**Background**

Yards, depots and housing estates need a heavy-duty operator that opens and closes a sliding vehicle gate on command from a button, radio or vehicle loop. Many already have a concrete pad and a chain on the gate, and want a new operator that fits both. We expect to sell 1,500 a year.

**Goals**

- Move gates of up to 650 kg over up to 12 m in 45 s or less, never faster than 0.4 m/s.
- Pull with at least 900 N at running speed.
- Stop the gate within 150 mm of a stop command or power failure, then hold it against 900 N either way.
- In a power cut, a key used from outside frees the gate for pushing by hand. It stays free until the key is turned back.
- End positions are set by hand in steps of 30 mm or less, survive hand pushing without power, and act without software.
- Run 100 cycles a day.

**Constraints**

- Pad: four 3/8 in drop-in anchors on 254 x 425.5 mm, each up to 2 mm out of place. Seen from the side away from the gate, power and signal conduits rise 70 mm behind the front anchors, 19 mm in from the left one and 7 mm in from the right one, each up to 10 mm out of place.
- Gate chain: ANSI 40, fixed to both gate ends by brackets of adjustable height. It must pass the operator 200 to 270 mm above the pad.
- Size: at most 370 mm along the gate, 560 mm across it and 800 mm high. Mass at most 75 kg, for two people to place.
- Supply: 115 V, 60 Hz, 15 A.
- Outdoors in rain and snow, -30 to 40 °C, with a lockable cover.
- Cost: USD 900 for materials, bought parts and labour; USD 40,000 for dedicated tooling.
- Our works does sheet metal, welding, machining, painting and assembly. Outside firms supply castings, forgings, extrusions, mouldings, stampings, gears, springs, heat treatment, plating, windings and electronics.

---

## What the gate asks of the drive

A 22-tooth sprocket moves 22 x 12.7 = 279.4 mm of chain a turn. A four-pole motor runs at 1,600 rpm loaded and 1,800 rpm at most. For 12 m in 45 s, yet under 0.4 m/s, the reduction must lie between 21 and 28. I take 22.5:1, which gives 331 mm/s loaded and 373 mm/s unloaded.

A 373 W motor with 8 % lost in the drive pulls 373 x 0.92 / 0.331 = 1,040 N. A 250 W motor would give 695 N, too little.

## Options weighed

| Question | Taken | Loses |
|---|---|---|
| Reduction | two toothed-belt stages, 14:84 and 16:60 | worm gearbox: at 70 % efficiency the same motor pulls 790 N |
| Number of stages | two | one: a 14-groove pulley of 42 mm needs a 955 mm partner |
| Lock | friction shoe in a V sheave | toothed pawl: does not brake, and gate load can jam it |
| End positions | nuts on a threaded shaft | motor-turn counter: loses count when the gate is pushed without power |
| Chain guard | thermoformed | injection moulded: its tool takes too much of the tooling budget |

The large pulleys measure about 254 and 241 mm. Even in separate planes, on shafts 195 mm apart, they would take 443 mm side by side. The width limit is 370 mm, so the shafts stand one above the other, at 555 and 360 mm, with the motor below. The belts run dry and turn back freely, so the gate can be pushed by hand once the lock is off.

## One lock that stops, holds and lets go

The brake sits on the upper shaft, where 900 N of chain pull is 900 x 0.0446 / 3.75 = 10.7 N m. On the output shaft it would be 40 N m. A stock 222 mm V-belt sheave serves as brake wheel and saves a pattern.

Spring and lever weight put 24 N on the lever's tail. Its arms of 223 and 40 mm turn this into 134 N on the shoe. At friction 0.3 in a 38° groove, 134 x 0.3 / sin 19° x 105.5 x 3.75 / 44.6 = 1,095 N at the chain. The shoe tips slightly on its pin, which costs about 8 % and leaves 1,010 N. At friction 0.5 the tipping costs about 18 %, and the lock should slip near 1,490 N; I size the chain side for that.

The lever's pivot lies on the tangent through the shoe's pin. Friction therefore has no lever arm about the pivot, and the lock holds alike both ways.

A solenoid lifts a rod 10 mm: 3.5 mm of slack, then 6.5 mm at the tail, which takes the shoe 1.2 mm off. The rod needs about 31 N (spring 27, lever 1, rod and plunger 3), and the solenoid gives 44 N where it meets the tail. It is rated for continuous duty because it holds throughout each run.

The side key's cam lifts the same rod by 8 mm and stands under it on its flat tip. The drive stays free until the key is turned back. Should power return meanwhile, a command would drive a gate with its only brake held off, so a switch on the cam must cut both motor relays.

## End positions that follow the gate

The output shaft ends in a 1-16 thread with two nuts. A sprung plate stands in one slot of each, so they travel 1.59 mm a turn and press a switch at either end. Each switch cuts its direction's relay directly. Pressing the plate down frees the nuts for turning by hand. With eleven slots, one step is 279.4 / 11 = 25.4 mm of gate.

At -30 °C an acetal nut shrinks onto the shaft by about 0.12 mm. The thread's crest is cut 0.14 mm under size.

## Chain side

Two idlers bring the chain line down to 241 mm and wrap the chain half round the sprocket. At 1,490 N the idler bolt on the taut side brings 1.41 x 1,490 N x 47.5 mm = 100 N m into the gate wall, so a 6 mm bar backs the 3 mm sheet there. The 25.4 mm output shaft sees 1,490 x 66.5 / 1,609 = 62 MPa at its rear bearing. Still to be worked out before release are the bar's bending stress and the fatigue of the keyseat under the output pulley, where belt pull, torque and a notch add up.

## Cabinet on old anchors

Two steel angles carry 19 mm holes on the old pattern. The cover is roof and front in one piece, with lips that overlap the frame and shed rain. Backplate, shelf, floor pan and control box are 311 mm wide between walls 312 mm apart, and slide in from the open front.

## Materials and processes

| Pieces | Material | Process, and what it asks |
|---|---|---|
| Frame, motor wall, strike, idler bar, feet | S235 | laser, brake, weld, powder coat; the feet are sawn from angle and drilled; the frame is too deep for our brake as one U, so one wall is welded on |
| Cover, gussets | DC01, 1.5 mm | laser, brake, weld; corner reliefs |
| Pan, backplate, shelf, box, lid, bracket, guide, rod, detent plate, shroud | galvanised DX51D, 1.5 to 3 mm | laser and brake; no painting |
| Lock lever | S235, 6 mm | laser, reamed holes |
| Lock shoe | phenolic lining | hot pressed; draft |
| Large pulleys | grey iron | sand cast, turned, milled; spokes save mass |
| Shafts, sprocket | C45 | turned and milled; sprocket teeth hardened |
| Idlers, spacers, pivot, posts | free-cutting steel | turned |
| Limit nuts | acetal | moulded, tapped |
| Guard | ASA | thermoformed, milled; 3° draft |
| Springs | stainless 304 | coiled |
| Control board | FR4 | etched, soldered |

Bought: motor, small pulleys, belts, bearings, sheave, solenoid, power supplies, switches, cam locks, wiring boxes and fasteners.

## Assembly

1. Weld and coat frame and cover.
2. Fit floor pan, release lock, idlers and rear bearings.
3. On the bench, build the backplate with shafts, wheels, belts and lock, set the lock, and screw on the sheave's shroud.
4. Slide it in and screw it to the walls.
5. Fit the motor and tension the belts.
6. Add limit nuts, shelf and control box.
7. Fit sprocket, guard and cover.

## Check against the brief

Two needs are missed: nothing keeps the motor off while the release key is turned, and nothing bars the next run before the shoe is worn out. The key switch needs a place that lets the backplate slide in past the cam, a contact that opens before the cam reaches the rod, and wiring to both relays. The wear switch needs a trip point within the 3.5 mm of slack, and has to be read with the lock at rest, as each run lifts the tail off it. The model below has neither switch. Both hold up its release, and their cost is still open.

| Target | Verdict |
|---|---|
| 12 m in 45 s, under 0.4 m/s | met: 36 s at running speed; 0.373 m/s unloaded; limits cover 13.7 m |
| Pull 900 N | met by calculation: 1,040 N |
| Stop in 150 mm | missed while the key is turned and once the shoe is worn out; otherwise to be tested, estimate 100 mm |
| Hold 900 N either way | missed once the shoe is worn out; otherwise to be tested: at friction 0.3, 1,010 N newly set, but only about 925 N at the end of the slack, where the spring has lost 2 N; a stronger spring must be worked out against the solenoid's 34 N at full stroke, where the rod then meets the tail |
| Key release, stays free | met: shoe 0.8 mm off at its pin; one tip still trails under its own weight |
| End positions: 30 mm steps, no power, no software | steps met: 25.4 mm, without power or software; pushing by hand open: the gate's own stops must keep it within 0.4 m of the end positions, as beyond that a nut presses hard on its switch, and the buyer must say whether all gates have such stops |
| 100 cycles a day | to be tested: shoe and belt life |
| Anchors, 2 mm out | met: 4.7 mm play round each bolt |
| Conduits | met: two windows of 50 x 60 mm in the floor pan, enough for 30 mm conduits 10 mm out of place |
| Chain, 200 to 270 mm | met: 241 mm |
| 370 x 560 x 800 mm | met: 330 x 504 x 713 mm over lock, screw heads, feet and guard |
| 75 kg | met: 67 kg |
| 115 V, 15 A | met: about 5 A running |
| Weather, -30 to 40 °C | to be tested |
| Lockable cover | met; strength to be tested |
| USD 900 and 40,000 | open: not costed; parts, labour and tools must be priced and added up before release; served by the stock sheave, sheet parts and thermoformed guard |

Trade-offs I accept:

- Changing a belt means taking out control box, shelf, motor, guard, sprocket and backplate.
- There is no slip clutch; an obstruction must be found by motor current or a safety edge. The control board's program must refuse to run unless monitored edges or light beams guard both directions, with two independent safeguards each way, motor current included; the crushing force has to be tested. The model leaves this program out, so the check is still open and holds up the release too.
- Only five or six teeth mesh on each small pulley. With five, a belt carries about 0.8 of its rating, so both belts must still be checked against 373 W times the service factor, and widened if they fall short.
- Oil or ice in the sheave would lower the hold. Drips from the cover's roof would fall into its groove, so a 1.5 mm shroud roofs the sheave and the solenoid, whose edge overhangs it. The shroud's rear lip hangs between sheave and first belt. The hold still has to be tested frosted at -30 °C; if it fails, the cabinet needs a heater.
- The slack covers 0.6 mm of shoe travel, then the lock must be reset. Worn further, the shoe no longer presses, so a switch under the lever's tail must bar the next run before that.
- The cover has no gasket.
- Pulling the locked cover up tries to turn its cam open, so the lock's tumblers carry that load.

design.py (build123d, millimetres) builds the pieces and their assembly, and ends with product, the parts list, where each made piece names the folder of its shop programs. Its other words: bodies: what moves as one, the first standing still; joins: how the copies of a body hold; joints: a tree, each at 0 in the pose drawn; stops: copies that meet at the end of a range; couples: gears, screws, belts and cables; followers: pushed along until they touch; springs: their two ends; cables: drawn only; order: each copy with the way it comes from, and how far; show: about six seconds of the product at work; stands: false if it is held, hung or bolted down; mounted: what a wall, door or bench holds; in_place: wound, tied or threaded where it sits; yearly: how many are made in a year; spec: the ratings, loads, sizes and flows of such a product. Part 1 of 3:

FILE: design.py
"""Heavy duty slide gate operator. The front is at -y, the gate at +y; all shafts run along y."""
from math import asin, atan2, cos, degrees, hypot, pi, radians, sin, sqrt, tan

from build123d import *


PLATE, SHELF_T, SHEET, BAR = 3, 2, 1.5, 6  # steel thicknesses; each bend's inside radius is one thickness
CLINCH_HOLE = {4: 5.4, 5: 6.4}  # for self-clinching nuts M4 and M5
NECK_HOLE = {6: 6.9, 8: 9}  # squares for carriage bolts DIN 603, with room for the coat

# Frame, feet and cover
WIDTH, DEPTH, HEIGHT = 318, 381, 711
INSIDE, SIDE_PLAY = WIDTH - 2 * PLATE, 0.5
CHANNEL_W = INSIDE - 2 * SIDE_PLAY  # pan, backplate, shelf and box slide in; their bolts take up the play
SIDE_X, WALL_Y = WIDTH / 2, DEPTH / 2  # outer faces of the side walls and the gate wall
SEAM_X = 130  # on the gate wall
FOOT, FOOT_T, FOOT_TOE = 50.8, 6.35, 5
ANCHOR_X, ANCHOR_HOLE, ANCHOR_PITCH = 127, 19, 425.5
ANCHOR_EDGE = 25.4  # from the foot's heel
ANCHOR_L, ANCHOR_WASHER = 22.2, 3
PAD = Pos(0, 0, ANCHOR_L - ANCHOR_WASHER - FOOT_T)  # heights are measured from the concrete pad, into which the anchors reach
COVER_GAP, COVER_LIP, COVER_FOOT, COVER_SEAM = 3, 51, 10, 0.4
COVER_W, COVER_D = WIDTH + 2 * (COVER_GAP + SHEET), DEPTH + 2 * (COVER_GAP + SHEET)
GUSSET_L, GUSSET_W = 44, 22  # behind each mitre of the cover
CONDUIT, CONDUIT_D, CONDUIT_CAP = (117, 75), 28.2, 33  # a plug closes the hole for 3/4 in conduit
PLATE_BOLTS = [(-21, z) for z in (356, 520, 648)]  # (y, z) on each side wall
SHELF_BOLT = (-37, 320)
SHELF_SCREW = (-155, SHELF_BOLT[1])  # under the cover's lip
BOX_SCREWS = [(-131, z) for z in (481, 633)]
PAN_SCREWS = [(y, 27) for y in (-139, 139)]
FRAME_EARTH = (-100, 400)  # on the motor wall
PAN_Z, PAN_L, PAN_FLANGE = 8, 360, 32
STUB_UP, STUB_UP_Y = (50, 60), -140  # windows in the pan for the conduits that rise from the pad
STRIKE_X, STRIKE_W, STRIKE_ARM = 28, 24, 22

# Cam locks
RELEASE_AT, COVER_LOCK_Z = (32, 553), 66
LOCK_HEAD, LOCK_NOSE, LOCK_RISE, PLUG_D = 26, 16, 6, 8.5
LOCK_D, LOCK_FLATS, LOCK_L, CAM_L, CAM_W, CAM_T = 19, 16, 16.2, 30, 16, 2  # behind the panel

# Sprocket guard
GUARD_Z, GUARD_W, GUARD_H, GUARD_D = 358, 304, 278, 78
GUARD_T, GUARD_DRAFT, GUARD_CORNER, GUARD_EDGE = 2.7, 3, 14, 8
GUARD_FLANGE, GUARD_SCREW_X, GUARD_SCREW_Z = 26, 114, 153
KNOCKOUT_Z, KNOCKOUT_W, KNOCKOUT_END = (239, 313, 402), 25, 57
SCORE_W, SCORE_L, SCORE_FIRST, SCORE_PITCH, SCORE_N = 1.5, 7, 10, 10, 5

# Drive
OUTPUT_Z, UPPER_Z, MOTOR_X, MOTOR_Z = 360, 555.3, INSIDE / 2 - 88.9, 201.1  # centres for belts 360H and 480L
OUTPUT_D, UPPER_D, MOTOR_D, SHAFT_PLAY, SHAFT_CHAMFER = 25.4, 19.05, 15.875, 0.02, 1.2
KEY = {OUTPUT_D: 6.35, UPPER_D: 4.76, MOTOR_D: 4.76}  # square keys, ANSI B17.1
KEY_L, KEY_PLAY, KEY_ROOF = 25.4, 0.05, 0.13
KEYSEAT_L = KEY_L + 0.2
BELT_L = dict(pitch=9.525, width=19.05, cord=0.38, tooth_w=4.65, tooth_h=1.9, back=1.7,  # ISO 5296 L075
              groove_w=3.05, groove_h=2.67, tip_r=1.2, groove_r=2)  # ISO 5294, with the cutter's radius in the floor
BELT_H = dict(pitch=12.7, width=25.4, cord=0.69, tooth_w=6.12, tooth_h=2.29, back=2,  # ISO 5296 H100
              groove_w=4.19, groove_h=3.05, tip_r=1.6, groove_r=2.5)
MOTOR_TEETH, LARGE_TEETH, SMALL_TEETH, OUTPUT_TEETH = 14, 84, 16, 60
FIRST_BELT_TEETH, SECOND_BELT_TEETH, FIRST_BELT_Y, SECOND_BELT_Y = 128, 72, 90, 135
FACE_SPARE = 3.5
RIM, WEB, SPOKES, SPOKE_W, BOSS_D, NOSE_L, CAST_DRAFT = 12, 8, 6, 22, 62, 18, 3
BEARING = {OUTPUT_D: dict(pitch=99, length=130, width=68, hole=16, ear=14, hub=27, middle=16, height=35.8, rim=33.7, grub=30.8),  # UCFL205
           UPPER_D: dict(pitch=90, length=113, width=60, hole=12, ear=12, hub=25.5, middle=15, height=33.3, rim=28.2, grub=28.6)}  # UCFL204
GRUB_ANGLES = (30, 150)
DOWEL_D, DOWEL_BORE, DOWEL_L, DOWEL_PLAY = BEARING[OUTPUT_D]["hole"], 13.5, 16, 0.3  # hollow dowels round the output bearings' bolts
OUTPUT_END, OUTPUT_L, UPPER_END, UPPER_L = 259, 413, 186, 186  # rear ends and lengths of the shafts
CHAIN_Y, CHAIN_PITCH, ROLLER_D = 238, 12.7, 7.92  # ANSI 40 chain
SPROCKET_TEETH, SPROCKET_OD, SPROCKET_T, SPROCKET_BEVEL = 22, 96, 7.2, (5, 1.2)
CHAIN_R = CHAIN_PITCH / 2 / sin(pi / SPROCKET_TEETH)
HUB_D, HUB_L, HUB_SCREW_Z = 56, 25, 16.5  # the large pulleys share the diameter with the sprocket
IDLER_X, IDLER_Z, IDLER_D, IDLER_W, TREAD_D, TREAD_W = 76, 273, 72, 28, 52, 19
SEAT_D, SEAT_W, SEAT_LIP, CLIP_D, CLIP_W = 40, 12, 34, 42.5, 1.85  # bearing 16 x 40 x 12, circlip DIN 472
SEAT_GRIP = 0.015  # N7, as the outer ring turns under the load
SPACER_D, SPACER_BORE, SPACER_L = 24, 16.5, CHAIN_Y - SEAT_W / 2 - WALL_Y
MOTOR_BOLTS = [(y, MOTOR_Z + z) for y in (-3, -79.2) for z in (-61.9, 61.9)]  # NEMA 56 foot
MOTOR_FACE_Y, MOTOR_L, MOTOR_BODY_D, MOTOR_SEAT = 63, 200, 143, 10

# Backplate and lock: a spring presses a friction shoe into a V sheave on the upper shaft, which stops the gate and holds it
PLATE_Y, PLATE_Z, PLATE_FLANGE = -2, (333, 700), 31
WHEEL_D, WHEEL_W, WHEEL_RIM, VEE_W, VEE_DEPTH, VEE_ANGLE = 222, 22, 19, 16.5, 15, 38  # groove for a B belt, ISO 4183
WHEEL_HUB_D, WHEEL_HUB, WHEEL_SCREW_Z = 48, (-6, 22), 16
SHOE_ARC, SHOE_DEPTH, LUG_W, LUG_R, LUG_FOOT, LUG_DRAFT = 36, 11, 15, 8, 24, 1
PIN_D, PIN_L, PIN_PLAY, PIN_GRIP = 4, 16, 0.2, 0.02  # the plunger's spring pin, and the shoe's parallel pin, ISO 2338 m6
SHOE_ANGLE, SHOE_R, SHOE_ARM, SHOE_ROCK = -20, 119, 40, 4  # the lever's pivot lies on the tangent through the shoe's pin, so it holds alike both ways
SHOE_X, SHOE_Z = SHOE_R * cos(radians(SHOE_ANGLE)), UPPER_Z + SHOE_R * sin(radians(SHOE_ANGLE))
PIVOT_X, PIVOT_Z = SHOE_X + SHOE_ARM * sin(radians(SHOE_ANGLE)), SHOE_Z - SHOE_ARM * cos(radians(SHOE_ANGLE))
LEVER_Y, LEVER_W, LEVER_TAIL_Z, LEVER_TAIL, LEVER_PLAY, PIVOT_D, PIVOT_SPACER = 54, 14, 421, 10, 0.8, 12, 10
BRACKET_W, BRACKET_INSIDE, BRACKET_L, BRACKET_SLOT = 60, 52, 130, 18
BRACKET_BOLTS = [(PIVOT_X + x, PIVOT_Z + z) for x in (-19, 19) for z in (-50, 50)]
BRACKET_REACH = LEVER_Y - (BAR + LEVER_PLAY) / 2 - PIVOT_SPACER - PLATE_Y
ROD_X, ROD_W, ROD_EYE_Z, STROKE, KEY_LIFT = -125, 14, 598, 10, 8  # the key's cam passes its peak before the plunger meets its core
ROD_SLACK = 3.5  # under the lever's tail; it lets the shoe wear, and is set again in the bracket's slots
LOCK_SPRING = dict(wire=1.4, outer=20, active_coils=9, free_length=80, fitted_length=40)
SPRING_WASHER = 3
SPRING_SEAT = LEVER_TAIL_Z + LEVER_TAIL / 2 + SPRING_WASHER
GUIDE_Z = SPRING_SEAT + LOCK_SPRING["fitted_length"] + PLATE
GUIDE_SCREWS = [(ROD_X + x, GUIDE_Z + 17) for x in (-9, 9)]
SOLENOID_L, SOLENOID_W, SOLENOID_T, SOLENOID_AXIS, SOLENOID_Z, PLUNGER_D, CORE_Z = 78, 56, 3, 32, 667, 24, 10
SOLENOID_SCREWS = [(ROD_X, SOLENOID_Z + z) for z in (-20, 20)]
SHROUD_W, SHROUD_D, SHROUD_GAP, SHROUD_FLANGE, SHROUD_LIP = 300, 74, 2, 31, 50  # gap: to the cover's roof; the lip hangs between sheave and first belt
SHROUD_SCREWS = [(x, 690) for x in (-60, 120)]

# Limits
SHELF_Z, SHELF_ENDS, SHELF_FLANGE = 332, (-170, -8), 24
LIMIT_PITCH, THREAD_L, RELIEF_D, RELIEF_L = 25.4 / 16, 125, 23, 4  # 1-16 UN
CREST_PLAY, FLANK_PLAY = 0.14, 0.26  # cut off the thread's diameters, as the acetal nuts shrink onto it in frost
LIMIT_Y, LIMIT_TRAVEL, LIMIT_SPAN = -96, 83, 22
NUT_D, NUT_T, NUT_HUB, NUT_L, SLOTS, SLOT_W, SLOT_MOUTH, SLOT_DEPTH = 48, 3, 31, 10, 11, 2.8, 4.8, 6.5
DETENT_L, DETENT_DROP, DETENT_TILT, LIP_L, LIP_H = 146, 7, 9, 110, 11  # the lip stands 5 deep in the nuts and drops 8
HOOK_X, HOOK_Y, HOOK_NECK, HOOK_NOSE, HOOK_PLAY = 50, (-50, 50), 10, 5, 0.6  # the detent's hinge
POSTS, POST_HOLE, POST_GAP = [(26, LIMIT_Y + y) for y in (-66, 66)], 8.6, 4.8
DETENT_SPRING = dict(wire=0.9, outer=12.5, active_coils=7, free_length=35, fitted_length=23)
SWITCH_X, SWITCH_REACH, SWITCH_T, SWITCH_SWING = -49, 9.2, 10.3, 6.8  # V3 switch; reach: to its pressed lever
SWITCH_SPARE = 0.3  # left at the lever's tip when a nut has overrun the click by 2.2, which is 0.4 m of gate; the lock stops it in 0.1
SWITCH_HOLES, SWITCH_HINGE = [(-11.1, 5.15), (11.1, -5.15)], (-11.5, 8.2)
SWITCH_Y = (LIMIT_TRAVEL + LIMIT_SPAN) / 2 + SWITCH_SPARE + SWITCH_REACH
SWITCH_POSTS = [(SWITCH_X + x, LIMIT_Y + s * (SWITCH_Y - y)) for s in (1, -1) for x, y in SWITCH_HOLES]
STANDOFF_D, STANDOFF_L = 4.2, 10

# Control box and wiring
BOX_Y, BOX_Z, BOX_D, BOX_H, BOX_LIP = -42, 455, 118, 210, 18
LID_SCREWS, LID_SCREW_IN, PILOT = (-130, 130), 11, 2.7
BOARD_X, BOARD_Z, BOARD_W, BOARD_H, BOARD_T = 45, 565, 200, 150, 1.6
BOARD_HOLES = [(x, y) for x in (-92, 8, 92) for y in (-68, 68)] + [(-57, -27)]
BOARD_POSTS = [(BOARD_X + x, BOARD_Z + y) for x, y in BOARD_HOLES]
POWER_X, POWER_PITCH, LOCK_PIN, MAINS_PIN, MOTOR_PIN = -88, 7.5, 15, -8, -37  # first pins of the board's terminals
FUSE_X, FUSE_Y = -57, (41, MAINS_PIN, 22)  # middles of the fuse holders
SIGNAL_Y, SIGNAL_PITCH, FIELD_PIN, LIMIT_PIN = -67, 5.08, 15, 73
SUPPLY_X, SUPPLY_Z = -115, 590
SUPPLY_SCREWS = [(SUPPLY_X, SUPPLY_Z + z) for z in (-27.5, 27.5)]
HANDY_W, HANDY_D, HANDY_H, HANDY_EAR = 54, 48, 102, 41.7  # 2 x 4 in utility box
HANDY_BOLTS = [(x, -12) for x in (-15, 15)]
GROMMET_D, MAINS_WAY, MOTOR_WAY, SIGNAL_WAY = 20, (-108, -134), (MOTOR_X, -115), (120, -134)  # (x, y)
SIGNAL_ENTRY = (SIGNAL_WAY[0], -154)  # in the shelf, in front of the motor
GLAND_D, GLAND_PITCH, GLAND_FLATS, GLAND_HOLE = 21.3, 25.4 / 14, 26, 22.2  # 1/2 in trade size: a conduit's connector fits in the gland's place
CABLE_D, SLEEVE_D = 9, 13
STRIP_Z, STRIP_T, TRANSFORMER_AT, HANDY_EARTH = 70, 7.4, (-4, 45), (14, 35)  # in the supply box
LOCK_WAY, PLATE_WAY, BOX_EARTH = (SUPPLY_X, 500), (-75, 625), (-75, 480)  # (x, z)
PLATE_WAY_D = 12

BASE, TOP = (Align.CENTER, Align.CENTER, Align.MIN), (Align.CENTER, Align.CENTER, Align.MAX)
REAR, FRONT, LEFT, RIGHT, DOWN = Rot(-90, 0, 0), Rot(90, 0, 0), Rot(0, -90, 0), Rot(0, 90, 0), Rot(180, 0, 0)


def folded(t, *corners):
    """Section of sheet with square bends: one face runs through the corners, the metal lies on its left."""
    start, *bends, end = [Vector(corner) for corner in corners]
    with BuildSketch() as section:
        with BuildLine():
            for corner, following in zip(bends, bends[1:] + [end]):
                before, after = (corner - start).normalized(), (following - corner).normalized()
                radius = 2 * t if before.cross(after).Z > 0 else t
                leg = Line(start, corner - radius * before)
                start = TangentArc(leg @ 1, corner + radius * after, tangent=before) @ 1
            Line(start, end)
            offset(amount=t, side=Side.LEFT)
        make_face()
    return section.sketch


def channel(t, width, leg):
    return folded(t, (-width / 2, leg), (-width / 2, 0), (width / 2, 0), (width / 2, leg))


def holes(d, points):
    with Locations(*points):
        Circle(d / 2, mode=Mode.SUBTRACT)


def ring(outer, inner, length):
    with BuildPart() as part:
        Cylinder(outer / 2, length, align=BASE)
        Hole(inner / 2)
    return part.part


def lock_cutout():
    with BuildSketch() as cutout:
        Circle(LOCK_D / 2 + 0.1)
        Rectangle(2 * LOCK_D, LOCK_FLATS + 0.2, mode=Mode.INTERSECT)
    return cutout.sketch


def bearing_cutouts():
    """Hole and slot for the output bearing's dowels, and slots in which the upper bearing slides to tighten the second belt."""
    with BuildSketch() as cutouts:
        with Locations((0, OUTPUT_Z)):
            Circle(20.5)
            with Locations((-BEARING[OUTPUT_D]["pitch"] / 2, 0)):
                Circle((DOWEL_D + DOWEL_PLAY) / 2)
            with Locations((BEARING[OUTPUT_D]["pitch"] / 2, 0)):
                SlotCenterToCenter(1.5, DOWEL_D + DOWEL_PLAY)
        with Locations((0, UPPER_Z - 2)), GridLocations(BEARING[UPPER_D]["pitch"], 0, 2, 1):
            SlotOverall(23, 11, rotation=90)
    return cutouts.sketch


# Cabinet

def walls():
    with BuildPart() as frame:
        with BuildSketch(Plane(origin=(0, WALL_Y, 0), x_dir=(-1, 0, 0))):
            add(channel(PLATE, WIDTH, DEPTH))
        extrude(amount=HEIGHT)
        with BuildSketch(Plane.YZ):  # both side walls
            with Locations(*PLATE_BOLTS, SHELF_BOLT):
                Rectangle(NECK_HOLE[6], NECK_HOLE[6])
            with Locations(*BOX_SCREWS, *PAN_SCREWS):
                Circle(2.75)
            with Locations(SHELF_SCREW):
                Circle(2.5)
            with Locations(CONDUIT):
                Circle(CONDUIT_D / 2)
        extrude(amount=SIDE_X, both=True, mode=Mode.SUBTRACT)
        with BuildSketch(Plane.YZ), Locations(RELEASE_AT):
            add(lock_cutout())
        extrude(amount=-SIDE_X, mode=Mode.SUBTRACT)
        with BuildSketch(Plane.YZ):
            with Locations(*MOTOR_BOLTS):
                Rectangle(NECK_HOLE[8], NECK_HOLE[8])
            with Locations(FRAME_EARTH):
                Circle(2.75)
        extrude(amount=SIDE_X, mode=Mode.SUBTRACT)
        with BuildSketch(Plane.XZ):  # gate wall
            add(bearing_cutouts())
            with Locations((-IDLER_X, IDLER_Z), (IDLER_X, IDLER_Z)):
                Circle(8.5)
            with Locations((0, GUARD_Z)), GridLocations(2 * GUARD_SCREW_X, 2 * GUARD_SCREW_Z, 2, 2):
                Circle(CLINCH_HOLE[5] / 2)
        extrude(amount=-WALL_Y, mode=Mode.SUBTRACT)
    return frame.part


def make_frame():  # too deep for the brake as one U: the far wall is butt welded on
    return split(walls(), Plane.YZ.offset(SEAM_X), Keep.BOTTOM)


def make_motor_wall():
    return split(walls(), Plane.YZ.offset(SEAM_X), Keep.TOP)


def make_foot():
    with BuildPart() as foot:
        with BuildSketch(Plane.YZ) as section:  # sawn angle with a sharp root
            Rectangle(FOOT, FOOT_T, align=Align.MIN)
            Rectangle(FOOT_T, FOOT, align=Align.MIN)
            fillet(section.vertices().group_by(Axis.X)[-1].sort_by(Axis.Y)[-1], FOOT_TOE)
        extrude(amount=INSIDE / 2, both=True)
        with Locations((-ANCHOR_X, ANCHOR_EDGE), (ANCHOR_X, ANCHOR_EDGE)):
            Hole(ANCHOR_HOLE / 2)
    return foot.part


def make_idler_bar():
    with BuildPart() as bar:
        with BuildSketch():
            RectangleRounded(INSIDE - 24, 50, 3)
            holes(17, [(-IDLER_X, 0), (IDLER_X, 0)])
        extrude(amount=BAR)
    return bar.part


def make_strike():  # the cover's cam turns in behind its leg and under its arm
    top = COVER_LOCK_Z + CAM_W / 2 + 1.5 + PLATE
    with BuildPart() as strike:
        with BuildSketch(Plane.YZ):
            add(folded(PLATE, (STRIKE_ARM, top), (0, top), (0, FOOT / 2)))
        extrude(amount=STRIKE_W / 2, both=True)
    return strike.part


def make_floor_pan():
    with BuildPart() as pan:
        with BuildSketch(Plane.XZ):
            add(channel(SHEET, CHANNEL_W, PAN_FLANGE))
        extrude(amount=PAN_L / 2, both=True)
        with BuildSketch(Plane.YZ), Locations(*[(y, z - PAN_Z) for y, z in PAN_SCREWS]):
            Circle(3)
        extrude(amount=INSIDE / 2, both=True, mode=Mode.SUBTRACT)
        with BuildSketch(), Locations(*[(x, STUB_UP_Y) for x, y in (MAINS_WAY, SIGNAL_ENTRY)]):
            RectangleRounded(*STUB_UP, 12)
        extrude(amount=SHEET, mode=Mode.SUBTRACT)
        with Locations((STRIKE_X, -PAN_L / 2)):  # passes the strike on its way in
            Box(STRIKE_W + 4, 2 * STRIKE_ARM, 2 * SHEET, mode=Mode.SUBTRACT)
    return pan.part


def make_cover():
    """Roof and front in one sheet; the origin is the middle of the roof's top face."""
    x, y, drop, relief = COVER_W / 2, COVER_D / 2, HEIGHT + SHEET - COVER_FOOT, 3 * SHEET
    with BuildPart() as cover:
        with BuildSketch(Plane.YZ):
            add(folded(SHEET, (y, -COVER_LIP), (y, 0), (-y, 0), (-y, -drop)))
        extrude(amount=x - relief, both=True)
        with BuildSketch(Plane.XZ):  # lips of the roof
            add(channel(SHEET, COVER_W, COVER_LIP), rotation=180)
        extrude(amount=y - relief, both=True)
        with BuildSketch(Plane.XY.offset(-relief)), Locations((0, -y)):  # lips of the front
            add(channel(SHEET, COVER_W, COVER_LIP))
        extrude(amount=relief - drop)
        with BuildSketch(Plane.XY.offset(-relief)):  # the lips run on to close the rear corners
            with Locations((0, y - SHEET / 2)):
                Rectangle(COVER_W - 2 * (SHEET + COVER_SEAM), SHEET)
            with Locations((0, y - relief)), GridLocations(COVER_W - SHEET, 0, 2, 1):
                Rectangle(SHEET, 2 * (relief - SHEET))
        extrude(amount=relief - COVER_LIP)
        for side in (-1, 1):
            with BuildSketch(Plane.YZ.offset(side * x)), Locations((COVER_LIP / 2 - y, -COVER_LIP / 2)):  # mitre
                Rectangle(1.5 * COVER_LIP, COVER_SEAM, rotation=-45)
            extrude(amount=-side * SHEET, mode=Mode.SUBTRACT)
        with BuildSketch(Plane.XZ.offset(y)), Locations((0, COVER_LOCK_Z - HEIGHT - SHEET)):
            add(lock_cutout())
        extrude(amount=-SHEET, mode=Mode.SUBTRACT)
    return cover.part


def make_mitre_gusset():  # backs the weld of a mitre, which makes roof and front one stiff piece
    with BuildPart() as gusset:
        with BuildSketch():
            RectangleRounded(GUSSET_L, GUSSET_W, 6)
        extrude(amount=SHEET / 2, both=True)
    return gusset.part


def guard_form(grow):
    """The tray's inside, grown by a thickness; its open side lies on z = 0."""
    less = GUARD_T - grow
    with BuildPart() as form:
        with BuildSketch():
            RectangleRounded(GUARD_W - 2 * less, GUARD_H - 2 * less, GUARD_CORNER - less)
        extrude(amount=GUARD_D - less, taper=GUARD_DRAFT)
        fillet(form.edges().group_by(Axis.Z)[-1], GUARD_EDGE - less)
    return form.part

def guard_scores():
    """Perforations round the chain cut-outs, as (height on the guard, distance from the wall)."""
    with BuildSketch() as scores:
        for z in KNOCKOUT_Z:
            with Locations((z - GUARD_Z, KNOCKOUT_END)):
                SlotArc(CenterArc((0, 0), KNOCKOUT_W / 2, 0, 180), SCORE_W)
            with Locations((z - GUARD_Z, SCORE_FIRST)), GridLocations(KNOCKOUT_W, SCORE_PITCH, 2, SCORE_N, (Align.CENTER, Align.MIN)):
                SlotOverall(SCORE_L, SCORE_W, rotation=90)
    return scores.sketch


def guard_flange():
    with BuildSketch() as flange:
        RectangleRounded(GUARD_W, GUARD_H + 2 * GUARD_FLANGE, 6)
        with GridLocations(2 * GUARD_SCREW_X, 2 * GUARD_SCREW_Z, 2, 2):
            SlotOverall(16, 6, mode=Mode.SUBTRACT)
    return flange.sketch


def make_guard():
    with BuildPart() as guard:
        extrude(guard_flange(), amount=GUARD_T)
        with BuildSketch(Plane.XY.offset(GUARD_T)):  # the sheet fills the root of the flanges
            RectangleRounded(GUARD_W - 1, GUARD_H + 1, GUARD_CORNER - 1)
        extrude(amount=1, taper=40)
        add(guard_form(GUARD_T))
        add(guard_form(0), mode=Mode.SUBTRACT)
        with BuildSketch(Plane.YZ):
            add(guard_scores())
        extrude(amount=GUARD_W, both=True, mode=Mode.SUBTRACT)
    return guard.part


# Drive

def key_floor(d):
    """From the axis; the key's sides stand half their height in the shaft, ANSI B17.1."""
    return (sqrt(d ** 2 - KEY[d] ** 2) - KEY[d]) / 2


def keyway_top(bore):
    return key_floor(bore) + KEY[bore] + KEY_ROOF

def keyed_bore(bore, screw, z):
    """Cuts a bore with its keyway toward +x, and the threads of two set screws, one over the key."""
    Hole(bore / 2)
    Box(keyway_top(bore), KEY[bore] + KEY_PLAY, 200, align=(Align.MIN, Align.CENTER, Align.CENTER), mode=Mode.SUBTRACT)
    with Locations(*[Pos(0, 0, z) * Rot(0, 0, a) * RIGHT for a in (0, 90)]):
        Cylinder(screw / 2, HUB_D, align=BASE, mode=Mode.SUBTRACT)


def keyseats(d, *places, length=KEYSEAT_L):
    with BuildSketch() as seats:
        with Locations(*[(0, z) for z in places]):
            SlotOverall(length, KEY[d], rotation=90)
    return Plane.YZ.offset(key_floor(d)) * seats.sketch


def face(belt):
    """Half the width of a pulley's face."""
    return (belt["width"] + FACE_SPARE) / 2


def pitch_radius(belt, teeth):
    return belt["pitch"] * teeth / (2 * pi)


def groove_corners(belt, teeth):
    """A groove toward +x has flanks at 20 degrees; these are the corners of one, at the floor and at the rim."""
    r, half = pitch_radius(belt, teeth) - belt["cord"], belt["groove_w"] / 2
    mouth = half + belt["groove_h"] * tan(radians(20))
    return (r - belt["groove_h"], half), (sqrt(r ** 2 - mouth ** 2), mouth)


def grooves(belt, teeth):
    floor, (rim, mouth) = groove_corners(belt, teeth)
    half = [floor, (rim, mouth), (rim, mouth + belt["tip_r"]), (rim + 2, mouth + belt["tip_r"])]
    with BuildSketch() as groove:
        Polygon(*[(x, -y) for x, y in half], *half[::-1], align=None)
        fillet(groove.vertices().group_by(Axis.X)[1].sort_by(Axis.Y)[1:3], belt["tip_r"])
        fillet(groove.vertices().group_by(Axis.X)[0], belt["groove_r"])
    return [Rot(0, 0, 360 * k / teeth) * groove.sketch for k in range(teeth)]


def pulley_blank(belt, teeth):
    """A spoked iron pulley, turned but without grooves and bore; the belt's middle is z = 0."""
    r, side, web = pitch_radius(belt, teeth) - belt["cord"], face(belt), WEB / 2
    draft = (side - web) * tan(radians(CAST_DRAFT))
    with BuildSketch() as window:
        Circle(r - RIM - 7)
        Circle(BOSS_D / 2 + 8, mode=Mode.SUBTRACT)
        with PolarLocations(r / 2, SPOKES):
            Rectangle(r, SPOKE_W, mode=Mode.SUBTRACT)
        fillet(window.vertices(), 6)
    with BuildPart() as blank:
        with BuildSketch(Plane.XZ) as section:
            half = [(BOSS_D / 2, side), (BOSS_D / 2 + draft, web), (r - RIM - draft, web), (r - RIM, side), (r, side)]
            Polygon((0, -side), *[(x, -z) for x, z in half], *half[::-1],
                    (HUB_D / 2, side), (HUB_D / 2, side + NOSE_L), (0, side + NOSE_L), align=None)
            fillet([v for v in section.vertices() if abs(v.Y) < web + 1], 4)
        revolve(axis=Axis.Z)
        for way in (-1, 1):
            extrude(window.sketch, amount=web, dir=(0, 0, way), taper=-CAST_DRAFT, mode=Mode.SUBTRACT)
    return blank.part


def pulley_screw_z(belt):
    return face(belt) + NOSE_L / 2


def spoked_pulley(belt, teeth, bore):
    with BuildPart() as pulley:
        add(pulley_blank(belt, teeth))
        extrude(Sketch(grooves(belt, teeth)), amount=belt["width"], both=True, mode=Mode.SUBTRACT)
        keyed_bore(bore, 8, pulley_screw_z(belt))
    return pulley.part


def make_large_pulley():
    return spoked_pulley(BELT_L, LARGE_TEETH, UPPER_D)


def make_output_pulley():
    return spoked_pulley(BELT_H, OUTPUT_TEETH, OUTPUT_D)


def make_flanged_pulley(belt, teeth, bore):
    r, side = pitch_radius(belt, teeth), face(belt)
    with BuildPart() as pulley:
        Cylinder(r - belt["cord"], 2 * side)
        extrude(Sketch(grooves(belt, teeth)), amount=side, both=True, mode=Mode.SUBTRACT)
        with Locations((0, 0, -side - 1.5), (0, 0, side)):
            Cylinder(r + 3.5, 1.5, align=BASE)
        Cylinder(bore / 2 + 9, side + 12, align=BASE)
        keyed_bore(bore, 6, side + 7)
    return pulley.part


def make_belt(belt, count, teeth_1, teeth_2, centres, phase):
    """Round pulley 1 at the origin and pulley 2 at x = centres; its first tooth lies phase pitches from the far end."""
    r1, r2 = pitch_radius(belt, teeth_1), pitch_radius(belt, teeth_2)
    wrap = pi / 2 + asin((r1 - r2) / centres)
    run = centres * sin(wrap)
    pitch = 2 * (r1 * wrap + run + r2 * (pi - wrap)) / count

    def point(s, out):  # s along the cords from the far end of pulley 1, out from the cords
        share = min(max(s - r1 * wrap, 0), run) / run
        a = min(s / r1, wrap) + max(s - r1 * wrap - run, 0) / r2
        radius = r1 + (r2 - r1) * share + out
        return centres * share - radius * cos(a), radius * sin(a)

    foot, tip = belt["tooth_w"] / 2, belt["tooth_w"] / 2 - belt["tooth_h"] * tan(radians(20))
    land, crest = -belt["cord"], -belt["cord"] - belt["tooth_h"]
    tooth = [(-foot, land), (-tip, crest), (tip, crest), (foot, land)]
    corners = [((k + phase) * pitch + u, out) for k in range(count) for u, out in tooth]
    half = [point(s, out) for s, out in corners if 0 < s < count * pitch / 2]
    back = [point(s, belt["back"] + land) for s in (r1 * wrap, r1 * wrap + run, 0, count * pitch / 2)]
    with BuildPart() as loop:
        with BuildSketch():
            with BuildLine():
                for side in (-1, 1):
                    Line(*[(x, side * y) for x, y in back[:2]])
                for (x, y), far in zip(back[:2], back[2:]):
                    ThreePointArc((x, y), far, (x, -y))
            make_face()
            Polygon(*[(x, -y) for x, y in half], *half[::-1], align=None, mode=Mode.SUBTRACT)
        extrude(amount=belt["width"] / 2, both=True)
    return loop.part


UPPER_SEATS = [UPPER_END - y for y in (SECOND_BELT_Y - 14, FIRST_BELT_Y - 14, LEVER_Y - 8)]
OUTPUT_SEATS = [OUTPUT_END - y for y in (CHAIN_Y + 6, SECOND_BELT_Y - 16)]


def shaft(d, length, seats):
    """The rear end lies on z = 0, the keyseats face +x."""
    with BuildPart() as part:
        Cylinder((d - SHAFT_PLAY) / 2, length, align=BASE)
        chamfer(part.edges().filter_by(GeomType.CIRCLE), SHAFT_CHAMFER)
        extrude(keyseats(d, *seats), amount=KEY[d], mode=Mode.SUBTRACT)
    return part.part


def make_upper_shaft():
    return shaft(UPPER_D, UPPER_L, UPPER_SEATS)


def make_output_shaft():
    with BuildPart() as part:
        add(shaft(OUTPUT_D, OUTPUT_L, OUTPUT_SEATS))
        with Locations((0, 0, OUTPUT_L - THREAD_L - RELIEF_L)):
            add(ring(2 * OUTPUT_D, RELIEF_D, RELIEF_L), mode=Mode.SUBTRACT)
    return part.part


def sprocket_gap():
    """One gap, toward +x: a roller seat and two flanks, as in ISO 606."""
    seat, seat_angle, flank = 0.51 * ROLLER_D, 125, 0.12 * ROLLER_D * (SPROCKET_TEETH + 2)
    with BuildSketch() as gap:
        with BuildLine():
            floor = CenterArc((CHAIN_R, 0), seat, 180 - seat_angle / 2, seat_angle)
            lower = JernArc(floor @ 1, floor % 1, flank, -36)
            upper = JernArc(floor @ 0, -(floor % 0), flank, 36)
            Line(lower @ 1, upper @ 1)
        make_face()
    return gap.sketch


def make_sprocket():
    """The toothed plate lies on z = 0, its hub above."""
    r, t, (along, across) = SPROCKET_OD / 2, SPROCKET_T, SPROCKET_BEVEL
    with BuildPart() as sprocket:
        with BuildSketch(Plane.XZ):
            Polygon((0, 0), (r - along, 0), (r, across), (r, t - across), (r - along, t),
                    (HUB_D / 2, t), (HUB_D / 2, HUB_L), (0, HUB_L), align=None)
        revolve(axis=Axis.Z)
        with BuildSketch(), PolarLocations(0, SPROCKET_TEETH):
            add(sprocket_gap())
        extrude(amount=t, mode=Mode.SUBTRACT)
        keyed_bore(OUTPUT_D, 8, HUB_SCREW_Z)
    return sprocket.part


def make_idler():
    with BuildPart() as idler:
        Cylinder(IDLER_D / 2, IDLER_W)
        with Locations((0, 0, -TREAD_W / 2)):
            add(ring(IDLER_D, TREAD_D, TREAD_W), mode=Mode.SUBTRACT)
        Hole(SEAT_LIP / 2)
        with Locations((0, 0, -SEAT_W / 2)):
            Cylinder((SEAT_D - SEAT_GRIP) / 2, IDLER_W, align=BASE, mode=Mode.SUBTRACT)
        with Locations((0, 0, SEAT_W / 2)):
            Cylinder(CLIP_D / 2, CLIP_W, align=BASE, mode=Mode.SUBTRACT)
    return idler.part


def make_idler_spacer():
    return ring(SPACER_D, SPACER_BORE, SPACER_L)


# Lock

def make_backplate():
    low, high = PLATE_Z
    with BuildPart() as plate:
        with BuildSketch(Plane.XY.offset(low)):
            add(channel(PLATE, CHANNEL_W, PLATE_FLANGE), rotation=180)
        extrude(amount=high - low)
        with BuildSketch(Plane.XZ), Locations((0, low)):  # carries the bearing's lower half
            RectangleRounded(120, 24, 6)
        extrude(amount=PLATE)
        with BuildSketch(Plane.XZ):
            add(bearing_cutouts())
            for d, points in ((PLATE_WAY_D, [PLATE_WAY]), (5.5, GUIDE_SCREWS + SHROUD_SCREWS), (4.5, SOLENOID_SCREWS)):
                with Locations(*points):
                    Circle(d / 2)
            with Locations(*BRACKET_BOLTS):
                Rectangle(NECK_HOLE[6], NECK_HOLE[6])
        extrude(amount=PLATE, mode=Mode.SUBTRACT)
        with BuildSketch(Plane.YZ), Locations(*[(y - PLATE_Y, z) for y, z in PLATE_BOLTS]):
            Rectangle(NECK_HOLE[6], NECK_HOLE[6])
        extrude(amount=INSIDE / 2, both=True, mode=Mode.SUBTRACT)
    return plate.part


def vee(inner, outer):
    """Section of the sheave's groove, between two distances from its rim."""
    half = [(WHEEL_D / 2 + out, VEE_W / 2 + out * tan(radians(VEE_ANGLE / 2))) for out in (inner, outer)]
    with BuildSketch() as section:
        Polygon(*[(r, -z) for r, z in half], *half[::-1], align=None)
    return Plane.XZ * section.sketch


def make_lock_wheel():
    """A stock sheave; the groove's middle is z = 0."""
    low, high = WHEEL_HUB
    with BuildPart() as wheel:
        add(ring(WHEEL_D, WHEEL_D - 2 * WHEEL_RIM, WHEEL_W).moved(Pos(0, 0, -WHEEL_W / 2)))
        with PolarLocations(0, SPOKES // 2, angular_range=180):
            Box(WHEEL_D - WHEEL_RIM, 14, WEB)
        with Locations((0, 0, low)):
            Cylinder(WHEEL_HUB_D / 2, high - low, align=BASE)
        revolve(vee(-VEE_DEPTH, 1), Axis.Z, mode=Mode.SUBTRACT)
        keyed_bore(UPPER_D, 8, WHEEL_SCREW_Z)
    return wheel.part


def shoe_blank():
    """It lies in the groove toward +x, about the sheave's axis; two cheeks straddle the lever."""
    back, top, slot = WHEEL_D / 2, SHOE_R + LUG_R, (BAR + LEVER_PLAY) / 2
    lean = (top - back) * tan(radians(LUG_DRAFT))
    with BuildPart() as shoe:
        with BuildSketch():
            with Locations((SHOE_R, 0)):
                Circle(LUG_R)
            with Locations((back - 1, 0)):
                Rectangle(0.5, LUG_FOOT)
            make_hull()
        extrude(amount=LUG_W / 2, both=True)
        with BuildSketch(Plane.XZ):
            Polygon((back - 3, slot), (top + 1, slot + lean), (top + 1, LUG_W / 2 - lean), (back - 3, LUG_W / 2), align=None)
            mirror(about=Plane.XZ)
        extrude(amount=LUG_FOOT, both=True, mode=Mode.INTERSECT)
        revolve(Rot(0, 0, -SHOE_ARC / 2) * vee(-SHOE_DEPTH, 0), Axis.Z, SHOE_ARC)
    return shoe.part


def make_lock_shoe():
    with BuildPart() as shoe:
        add(shoe_blank())
        with Locations((SHOE_R, 0)):
            Hole((PIN_D + PIN_PLAY) / 2)
    return shoe.part


def make_lock_lever():
    """The pivot is the origin; the short arm carries the shoe, the long one runs under the sheave to the rod."""
    nose, tail, end = (SHOE_X - PIVOT_X, SHOE_Z - PIVOT_Z), LEVER_TAIL_Z - PIVOT_Z, ROD_X - PIVOT_X - 16
    knee = (tail * nose[0] / nose[1], tail)
    with BuildPart() as lever:
        with BuildSketch():
            with BuildLine():
                FilletPolyline(nose, knee, (end + 50, tail), radius=40)
                offset(amount=LEVER_W / 2)
            make_face()
            with Locations((end, tail)):
                RectangleRounded(60, LEVER_TAIL, 2, align=(Align.MIN, Align.CENTER))
            Circle(PIVOT_D / 2 + 5)
            holes(PIVOT_D, [(0, 0)])
            holes(PIN_D - PIN_GRIP, [nose])
        extrude(amount=BAR)
    return lever.part


def hex_stud(flats, head, *steps):
    """A turned hexagon head on z = 0, and below it steps of (diameter, length)."""
    with BuildPart() as stud:
        with BuildSketch():
            RegularPolygon(flats / 2, 6, major_radius=False)
        extrude(amount=head)
        z = 0
        for d, length in steps:
            with Locations((0, 0, z)):
                Cylinder(d / 2, length, align=TOP)
            z -= length
        chamfer(stud.edges().group_by(Axis.Z)[0], 0.15 * d)
    return stud.part


PIVOT = (17, 5, (PIVOT_D - 0.1, PIVOT_SPACER + BAR + LEVER_PLAY), (6.2, 2.5), (8, 11))
POST = (13, 4, (9.8, DETENT_SPRING["fitted_length"] - POST_GAP), (7, POST_GAP + SHELF_T + DETENT_DROP), (3.8, 1.6), (5, 7))


def make_lever_pivot():
    return hex_stud(*PIVOT)


def make_lever_bracket():
    """A hat section; it slides up in its slots as the shoe wears."""
    end, leg, crown = BRACKET_L / 2, BRACKET_INSIDE / 2, BRACKET_REACH - PLATE
    with BuildPart() as bracket:
        with BuildSketch(Plane.YZ):
            add(folded(PLATE, (0, end), (0, leg), (crown, leg), (crown, -leg), (0, -leg), (0, -end)))
        extrude(amount=BRACKET_W / 2, both=True)
        with BuildSketch(Plane.XZ):
            with Locations(*[(x - PIVOT_X, z - PIVOT_Z) for x, z in BRACKET_BOLTS]):
                Rectangle(NECK_HOLE[6], BRACKET_SLOT)
            Circle(4.1)
        extrude(amount=-BRACKET_REACH, mode=Mode.SUBTRACT)
    return bracket.part


def make_lock_rod():
    """Hangs in the plunger; the key's cam lifts its shelf, and its window lifts the lever's tail."""
    eye, shelf = PLATE_Y + SOLENOID_AXIS, RELEASE_AT[1] + CAM_L - KEY_LIFT
    front, rear, top, sill = PLATE_Y + 6, LEVER_Y + ROD_W / 2, ROD_EYE_Z - 8, LEVER_TAIL_Z - LEVER_TAIL / 2 - ROD_SLACK
    with BuildPart() as rod:
        with BuildSketch(Plane.YZ):
            Polygon((front, top), (front, shelf + 8), (rear - ROD_W, shelf + 8), (rear - ROD_W, sill - 6),
                    (rear, sill - 6), (rear, GUIDE_Z), (rear + 4, GUIDE_Z), (rear + 4, top), align=None)
            with Locations((eye, ROD_EYE_Z - 5)):
                SlotOverall(21, 11, rotation=90)
            holes(PIN_D + 2 * PIN_PLAY, [(eye, ROD_EYE_Z)])
            with Locations((LEVER_Y, sill)):
                Rectangle(BAR + 1, LEVER_TAIL + STROKE + 1, align=(Align.CENTER, Align.MIN), mode=Mode.SUBTRACT)
        extrude(amount=PLATE / 2, both=True)
        with BuildSketch(Plane.XZ.offset(-front)):
            add(folded(PLATE, (-25, shelf), (PLATE / 2, shelf), (PLATE / 2, shelf + 8)))
        extrude(amount=-(rear - ROD_W - PLATE - front))
    return rod.part


def make_rod_guide():
    with BuildPart() as guide:
        with BuildSketch(Plane.YZ):
            add(folded(PLATE, (0, 26), (0, -PLATE), (LEVER_Y - PLATE_Y + 16, -PLATE)))
        extrude(amount=17, both=True)
        with Locations((0, LEVER_Y - PLATE_Y)):
            Box(PLATE + 0.6, ROD_W + 0.6, 2 * PLATE, mode=Mode.SUBTRACT)
        with BuildSketch(Plane.XZ), Locations(*[(x - ROD_X, z - GUIDE_Z) for x, z in GUIDE_SCREWS]):
            Circle(2.75)
        extrude(amount=-PLATE, mode=Mode.SUBTRACT)
    return guide.part


def make_sheave_shroud():
    """Keeps drips off the sheave; its flange lies on the backplate, y = 0, and leaves room for the solenoid."""
    top = HEIGHT - SHROUD_GAP
    with BuildPart() as shroud:
        with BuildSketch(Plane.YZ):
            add(folded(SHEET, (SHROUD_D, top - SHROUD_LIP), (SHROUD_D, top), (0, top), (0, top - SHROUD_FLANGE)))
        extrude(amount=SHROUD_W / 2, both=True)
        with Locations((ROD_X, 0)):
            Box(SOLENOID_W + 10, 8, 2 * HEIGHT, mode=Mode.SUBTRACT)
        with BuildSketch(Plane.XZ), Locations(*SHROUD_SCREWS):
            Circle(CLINCH_HOLE[5] / 2)
        extrude(amount=-SHEET, mode=Mode.SUBTRACT)
    return shroud.part


def spring(wire, outer, fitted_length, **_):
    return ring(outer, outer - 2 * wire, fitted_length)


def make_lock_spring():
    return spring(**LOCK_SPRING)

# Limits

def make_limit_shelf():
    front, rear = SHELF_ENDS
    with BuildPart() as shelf:
        with BuildSketch(Plane.XZ.offset(-rear)):
            add(channel(SHELF_T, CHANNEL_W, SHELF_FLANGE), rotation=180)
        extrude(amount=rear - front)
        with BuildSketch(Plane.YZ):
            with Locations((SHELF_BOLT[0], SHELF_BOLT[1] - SHELF_Z)):
                Rectangle(NECK_HOLE[6], NECK_HOLE[6])
            with Locations((SHELF_SCREW[0], SHELF_SCREW[1] - SHELF_Z)):
                Circle(CLINCH_HOLE[4] / 2)
        extrude(amount=INSIDE / 2, both=True, mode=Mode.SUBTRACT)
        handy_bolts = [(MAINS_WAY[0] + x, MAINS_WAY[1] + y) for x, y in HANDY_BOLTS]
        for d, points in ((GROMMET_D, [MAINS_WAY, MOTOR_WAY]), (GLAND_HOLE, [SIGNAL_ENTRY]), (5.5, handy_bolts),
                          (POST_HOLE, POSTS), (STANDOFF_D, SWITCH_POSTS)):
            with Locations(*points):
                Hole(d / 2)
        with BuildSketch(), Locations((0, LIMIT_Y - HOOK_NOSE / 2)):  # the detent's lip and hooks come up through here, and slide back
            Rectangle(3 * SHELF_T, LIP_L + HOOK_NOSE + 2)
            with Locations(*[(HOOK_X, y) for y in HOOK_Y]):
                Rectangle(SHELF_T + 0.8, HOOK_NECK + HOOK_NOSE + 1)
        extrude(amount=-SHELF_T, mode=Mode.SUBTRACT)
    return shelf.part


def make_limit_nut():
    with BuildPart() as nut:
        with BuildSketch():
            Circle(NUT_D / 2)
            with PolarLocations(NUT_D / 2, SLOTS):  # flared, so that the lip finds them
                Polygon((0, SLOT_MOUTH / 2), (-SLOT_DEPTH, SLOT_W / 2), (-SLOT_DEPTH, -SLOT_W / 2), (0, -SLOT_MOUTH / 2),
                        align=None, mode=Mode.SUBTRACT)
        extrude(amount=NUT_T)
        Cone(NUT_HUB / 2, NUT_HUB / 2 - 0.3, NUT_L, align=BASE)
        fillet(nut.edges().filter_by(GeomType.CIRCLE).filter_by_position(Axis.Z, NUT_T, NUT_T).sort_by(SortBy.RADIUS)[0], 0.8)
        Hole(OUTPUT_D / 2)
    return nut.part


def make_detent_plate():
    """A channel sprung against the shelf's underside, z = 0: one leg is the lip, the other is hooked into the shelf as a hinge."""
    lip, heel, floor, throat = -SHELF_T / 2, HOOK_X + SHELF_T / 2, -DETENT_DROP - SHELF_T, SHELF_T + HOOK_PLAY
    with BuildPart() as plate:
        with BuildSketch(Plane.XZ):
            add(folded(SHELF_T, (lip, 0), (lip, floor), (heel, floor), (heel, 0)))
        extrude(amount=DETENT_L / 2, both=True)
        Box(SHELF_T, LIP_L, LIP_H, align=BASE)
        with Locations(*[(HOOK_X, y) for y in HOOK_Y]):
            Box(SHELF_T, HOOK_NECK, throat, align=BASE)
            with Locations((0, HOOK_NOSE / 2, throat)):
                Box(SHELF_T, HOOK_NECK + HOOK_NOSE, 5, align=BASE)
        with Locations(*[(x, y - LIMIT_Y) for x, y in POSTS]):
            Hole(2.6)
    return plate.part


def make_detent_post():
    return hex_stud(*POST)


def make_detent_spring():
    return spring(**DETENT_SPRING)

# Controls

def make_control_box():
    """Open at the top and front; the origin is the middle of its lower rear edge."""
    relief = 3 * SHEET
    with BuildPart() as box:
        with BuildSketch(Plane.YZ):
            add(folded(SHEET, (-BOX_D, BOX_LIP), (-BOX_D, 0), (0, 0), (0, BOX_H), (-BOX_LIP, BOX_H)))
        extrude(amount=CHANNEL_W / 2 - relief, both=True)
        with BuildSketch(Plane.XY.offset(relief)):
            add(channel(SHEET, CHANNEL_W, BOX_D), rotation=180)
        extrude(amount=BOX_H - 2 * relief)
        with BuildSketch(Plane.YZ), Locations(*[(y - BOX_Y, z - BOX_Z) for y, z in BOX_SCREWS]):
            Circle(3)
        extrude(amount=INSIDE / 2, both=True, mode=Mode.SUBTRACT)
        for d, points in ((STANDOFF_D, BOARD_POSTS), (3.4, SUPPLY_SCREWS), (GROMMET_D, [LOCK_WAY]), (5.5, [BOX_EARTH])):
            with Locations(*[Pos(x, 0, z - BOX_Z) * REAR for x, z in points]):
                Hole(d / 2, SHEET)
        with Locations(*[(x, y - BOX_Y) for x, y in (MAINS_WAY, MOTOR_WAY, SIGNAL_WAY)]):
            Hole(GROMMET_D / 2, SHEET)
        with Locations(*lid_screws()):
            Hole(PILOT / 2, 2 * SHEET)
    return box.part


def lid_screws():
    return [Pos(x, -LID_SCREW_IN, BOX_H + SHEET) for x in LID_SCREWS] + [Pos(0, -BOX_D - SHEET, LID_SCREW_IN) * FRONT]


def make_control_lid():
    with BuildPart() as lid:
        with BuildSketch(Plane.YZ):
            add(folded(SHEET, (0, BOX_H + SHEET), (-BOX_D - SHEET, BOX_H + SHEET), (-BOX_D - SHEET, 0)))
        extrude(amount=INSIDE / 2 - 1, both=True)
        with Locations(*lid_screws()):
            Hole(2, SHEET)
    return lid.part


def make_control_board():  # the field terminals stand on the board, and the controller's program is left out
    with BuildPart() as board:
        with BuildSketch():
            Rectangle(BOARD_W, BOARD_H)
            holes(3.2, BOARD_HOLES + [(FUSE_X, y) for y in FUSE_Y])
        extrude(amount=BOARD_T)
    return board.part


# Bought parts

def make_screw(d, length, head, height, neck=0):
    """A domed screw with a socket, or with a square neck."""
    with BuildPart() as screw:
        with BuildSketch(Plane.XZ):
            with BuildLine():
                rim = Polyline((0, height), (0, -length), (d / 2, -length), (d / 2, 0), (head / 2, 0), (head / 2, d / 8))
                TangentArc(rim @ 0, rim @ 1, tangent=(1, 0))
            make_face()
        revolve(axis=Axis.Z)
        if neck:
            Box(d, d, neck, align=TOP)
        else:
            with BuildSketch(Plane.XY.offset(height)):
                RegularPolygon(0.3 * d, 6, major_radius=False)
            extrude(amount=-height / 2, mode=Mode.SUBTRACT)
    return screw.part


def make_hexagon(d, flats, height, flange=0, length=0):
    """A bolt of this length, or a nut, with or without a flange."""
    with BuildPart() as part:
        with BuildSketch():
            RegularPolygon(flats / 2, 6, major_radius=False)
        extrude(amount=height)
        Cone(flats / 2 + 1.7 * height, flats / 2, height, align=BASE, mode=Mode.INTERSECT)
        if flange:
            Cylinder(flange / 2, 0.17 * d, align=BASE)
        if length:
            Cylinder(d / 2, length, align=TOP)
        else:
            Hole(d / 2)
    return part.part


def make_set_screw(d, length):
    with BuildPart() as screw:
        Cylinder(d / 2, length, align=TOP)
        chamfer(screw.edges().group_by(Axis.Z)[0], 0.6)
        with BuildSketch():
            RegularPolygon(d / 4, 6, major_radius=False)
        extrude(amount=-0.4 * length, mode=Mode.SUBTRACT)
    return screw.part


def make_key(d):
    with BuildPart() as key:
        extrude(keyseats(d, 0, length=KEY_L), amount=KEY[d])
    return key.part


def make_shoe_pin():
    with BuildPart() as pin:
        Cylinder(PIN_D / 2, PIN_L, align=BASE)
        chamfer(pin.edges().filter_by(GeomType.CIRCLE), 0.4)
    return pin.part


def make_bearing_housing(bore):
    size = BEARING[bore]
    ears = [(s * size["pitch"] / 2, 0) for s in (-1, 1)]
    with BuildPart() as housing:
        with BuildSketch():
            Circle(size["width"] / 2)
            with Locations(*ears):
                Circle((size["length"] - size["pitch"]) / 2)
            make_hull()
            holes(size["hole"], ears)
        extrude(amount=size["ear"])
        Cone(size["width"] / 2, size["width"] / 2 - 3, size["hub"], align=BASE)
        Hole(size["rim"] / 2 + 0.05)
        with Locations((0, 0, size["middle"])):
            Cylinder(size["rim"] / 2 + 4.05, 8.1, mode=Mode.SUBTRACT)
    return housing.part


def make_bearing_ring(bore):
    size = BEARING[bore]
    with BuildPart() as inner:
        with Locations((0, 0, 2)):
            Cylinder(size["rim"] / 2, size["height"] - 2, align=BASE)
        with Locations((0, 0, size["middle"])):
            Cylinder(size["rim"] / 2 + 4, 8)  # the row of balls
        Hole(bore / 2)
        with Locations(*[Pos(0, 0, size["grub"]) * Rot(0, 0, a) * RIGHT for a in GRUB_ANGLES]):
            Cylinder(3, bore, align=BASE, mode=Mode.SUBTRACT)
    return inner.part


def make_clinch_nut(d, body):
    with BuildPart() as nut:
        Cylinder(body / 2, 2, align=BASE)
        Cylinder(CLINCH_HOLE[d] / 2, 0.9, align=TOP)
        Hole(d / 2)
    return nut.part


def make_conduit_plug():
    r, barb = CONDUIT_D / 2 - 0.05, CONDUIT_D / 2 + 0.5
    with BuildPart() as plug:
        with BuildSketch(Plane.XZ) as section:
            Polygon((0, 0), (r - 1.2, 0), (r - 1.2, -10), (r - 0.4, -10), (barb, -PLATE - 0.1), (r, -PLATE - 0.1), (r, 0),
                    (CONDUIT_CAP / 2, 0), (CONDUIT_CAP / 2, 1.2), (0, 1.2), align=None)
            fillet(section.vertices().group_by(Axis.X)[-1].sort_by(Axis.Y)[-1], 0.8)
        revolve(axis=Axis.Z)
        with Locations((0, 0, -0.5)), PolarLocations(r, 6):
            Box(6, 3, 10, align=TOP, mode=Mode.SUBTRACT)
    return plug.part


def make_idler_bearing_outer():
    with BuildPart() as outer:
        add(ring(SEAT_D, SPACER_D + 0.1, SEAT_W))
        with Locations((0, 0, 0), (0, 0, SEAT_W)):
            Cylinder(SEAT_LIP / 2, 1.6, mode=Mode.SUBTRACT)  # the seals lie deep
    return outer.part


def make_circlip():
    with BuildPart() as clip:
        add(ring(CLIP_D, SEAT_D - 5, 1.75))
        Box(7, CLIP_D, 2 * CLIP_W, align=(Align.CENTER, Align.MAX, Align.CENTER), mode=Mode.SUBTRACT)
    return clip.part


def make_motor():
    """The drive end's face is the origin; the body lies along -y and the foot toward +x."""
    reach, r = INSIDE / 2 - MOTOR_X, MOTOR_BODY_D / 2
    bolts = [(y - MOTOR_FACE_Y, z - MOTOR_Z) for y, z in MOTOR_BOLTS]
    middle = (bolts[0][0] + bolts[-1][0]) / 2
    with BuildPart() as motor:
        with Locations(FRONT):
            Cylinder(r, MOTOR_L, align=BASE)
        fillet(motor.edges().filter_by(GeomType.CIRCLE), 12)
        with Locations(Pos(-r - 10, middle) * FRONT):
            Cylinder(24, 120)  # capacitor cover
        with Locations((reach, middle)):
            Box(30, 104, 70, align=(Align.MAX, Align.CENTER, Align.CENTER))
            Box(PLATE, 104, 165, align=(Align.MAX, Align.CENTER, Align.CENTER))
        with BuildSketch(Plane.YZ.offset(reach)), Locations(*bolts):  # it slides on these to tighten the first belt
            SlotOverall(22, 8.7, rotation=90)
        extrude(amount=-PLATE, mode=Mode.SUBTRACT)
        with Locations((0, MOTOR_WAY[1] - MOTOR_FACE_Y)):
            Cylinder(11, r + 8, align=BASE)  # outlet of the leads
        with Locations(REAR):
            Hole(MOTOR_D / 2 + 0.05, 60)
    return motor.part


def make_motor_shaft():
    """z = 0 is the middle of its pulley."""
    with BuildPart() as part:
        with Locations((0, 0, -24)):
            Cylinder((MOTOR_D - SHAFT_PLAY) / 2, 24 + FIRST_BELT_Y - MOTOR_FACE_Y + 59.9, align=BASE)
        extrude(keyseats(MOTOR_D, MOTOR_SEAT), amount=KEY[MOTOR_D], mode=Mode.SUBTRACT)
    return part.part


def make_solenoid():
    """The middle of its base, which lies on y = 0, is the origin; the plunger enters from below."""
    with BuildPart() as solenoid:
        with Locations((0, SOLENOID_AXIS)):
            Box(SOLENOID_W, 2 * SOLENOID_AXIS, SOLENOID_L)
            Box(SOLENOID_W, 2 * (SOLENOID_AXIS - SOLENOID_T), SOLENOID_L - 2 * SOLENOID_T, mode=Mode.SUBTRACT)
            Cylinder(SOLENOID_W / 2 - 1, SOLENOID_L - 2 * SOLENOID_T)
            with Locations((SOLENOID_W / 2, -3, -25), (SOLENOID_W / 2, 3, -25)):
                Box(14, 0.8, 4.8)  # terminals
            with Locations((0, 0, CORE_Z)):
                Cylinder(PLUNGER_D / 2 + 0.1, SOLENOID_L, align=TOP, mode=Mode.SUBTRACT)
        with Locations(*[Pos(0, 0, z - SOLENOID_Z) * FRONT for x, z in SOLENOID_SCREWS]):
            Hole(2, SOLENOID_T)
    return solenoid.part


def make_plunger():
    """Its eye is the origin."""
    with BuildPart() as plunger:
        with Locations((0, 0, -6)):
            Cylinder(PLUNGER_D / 2, 6 + SOLENOID_Z + CORE_Z - STROKE - ROD_EYE_Z, align=BASE)
        Box(PLATE + 0.6, PLUNGER_D, 12, mode=Mode.SUBTRACT)
        with Locations(RIGHT):
            Hole(PIN_D / 2)
    return plunger.part


def make_lock_barrel():
    with BuildPart() as barrel:
        Cylinder(LOCK_D / 2, LOCK_L - 0.2, align=TOP)
        Box(LOCK_D, LOCK_FLATS, 2 * LOCK_L, mode=Mode.INTERSECT)
        Cone(LOCK_HEAD / 2, LOCK_NOSE / 2, LOCK_RISE, align=BASE)
        Hole(PLUG_D / 2 + 0.05)
    return barrel.part


def make_lock_plug():
    with BuildPart() as plug:
        with Locations((0, 0, LOCK_RISE)):
            Cylinder(PLUG_D / 2, LOCK_RISE + LOCK_L, align=TOP)
            Box(1.8, 6, 24, mode=Mode.SUBTRACT)  # keyway
        with Locations((0, 0, -LOCK_L)):
            Box(6, 6, CAM_T, align=TOP)
        with Locations(Pos(0, 0, -LOCK_L - CAM_T) * DOWN):
            Hole(2, 8)
    return plug.part


def make_lock_cam():
    with BuildPart() as cam:
        with BuildSketch(Plane.XY.offset(-LOCK_L)) as outline:
            Rectangle(CAM_L, CAM_W, align=(Align.MIN, Align.CENTER))
            Circle(CAM_W / 2)
            fillet(outline.vertices().group_by(Axis.X)[-1], 3)
            Rectangle(6, 6, mode=Mode.SUBTRACT)
        extrude(amount=-CAM_T)
    return cam.part
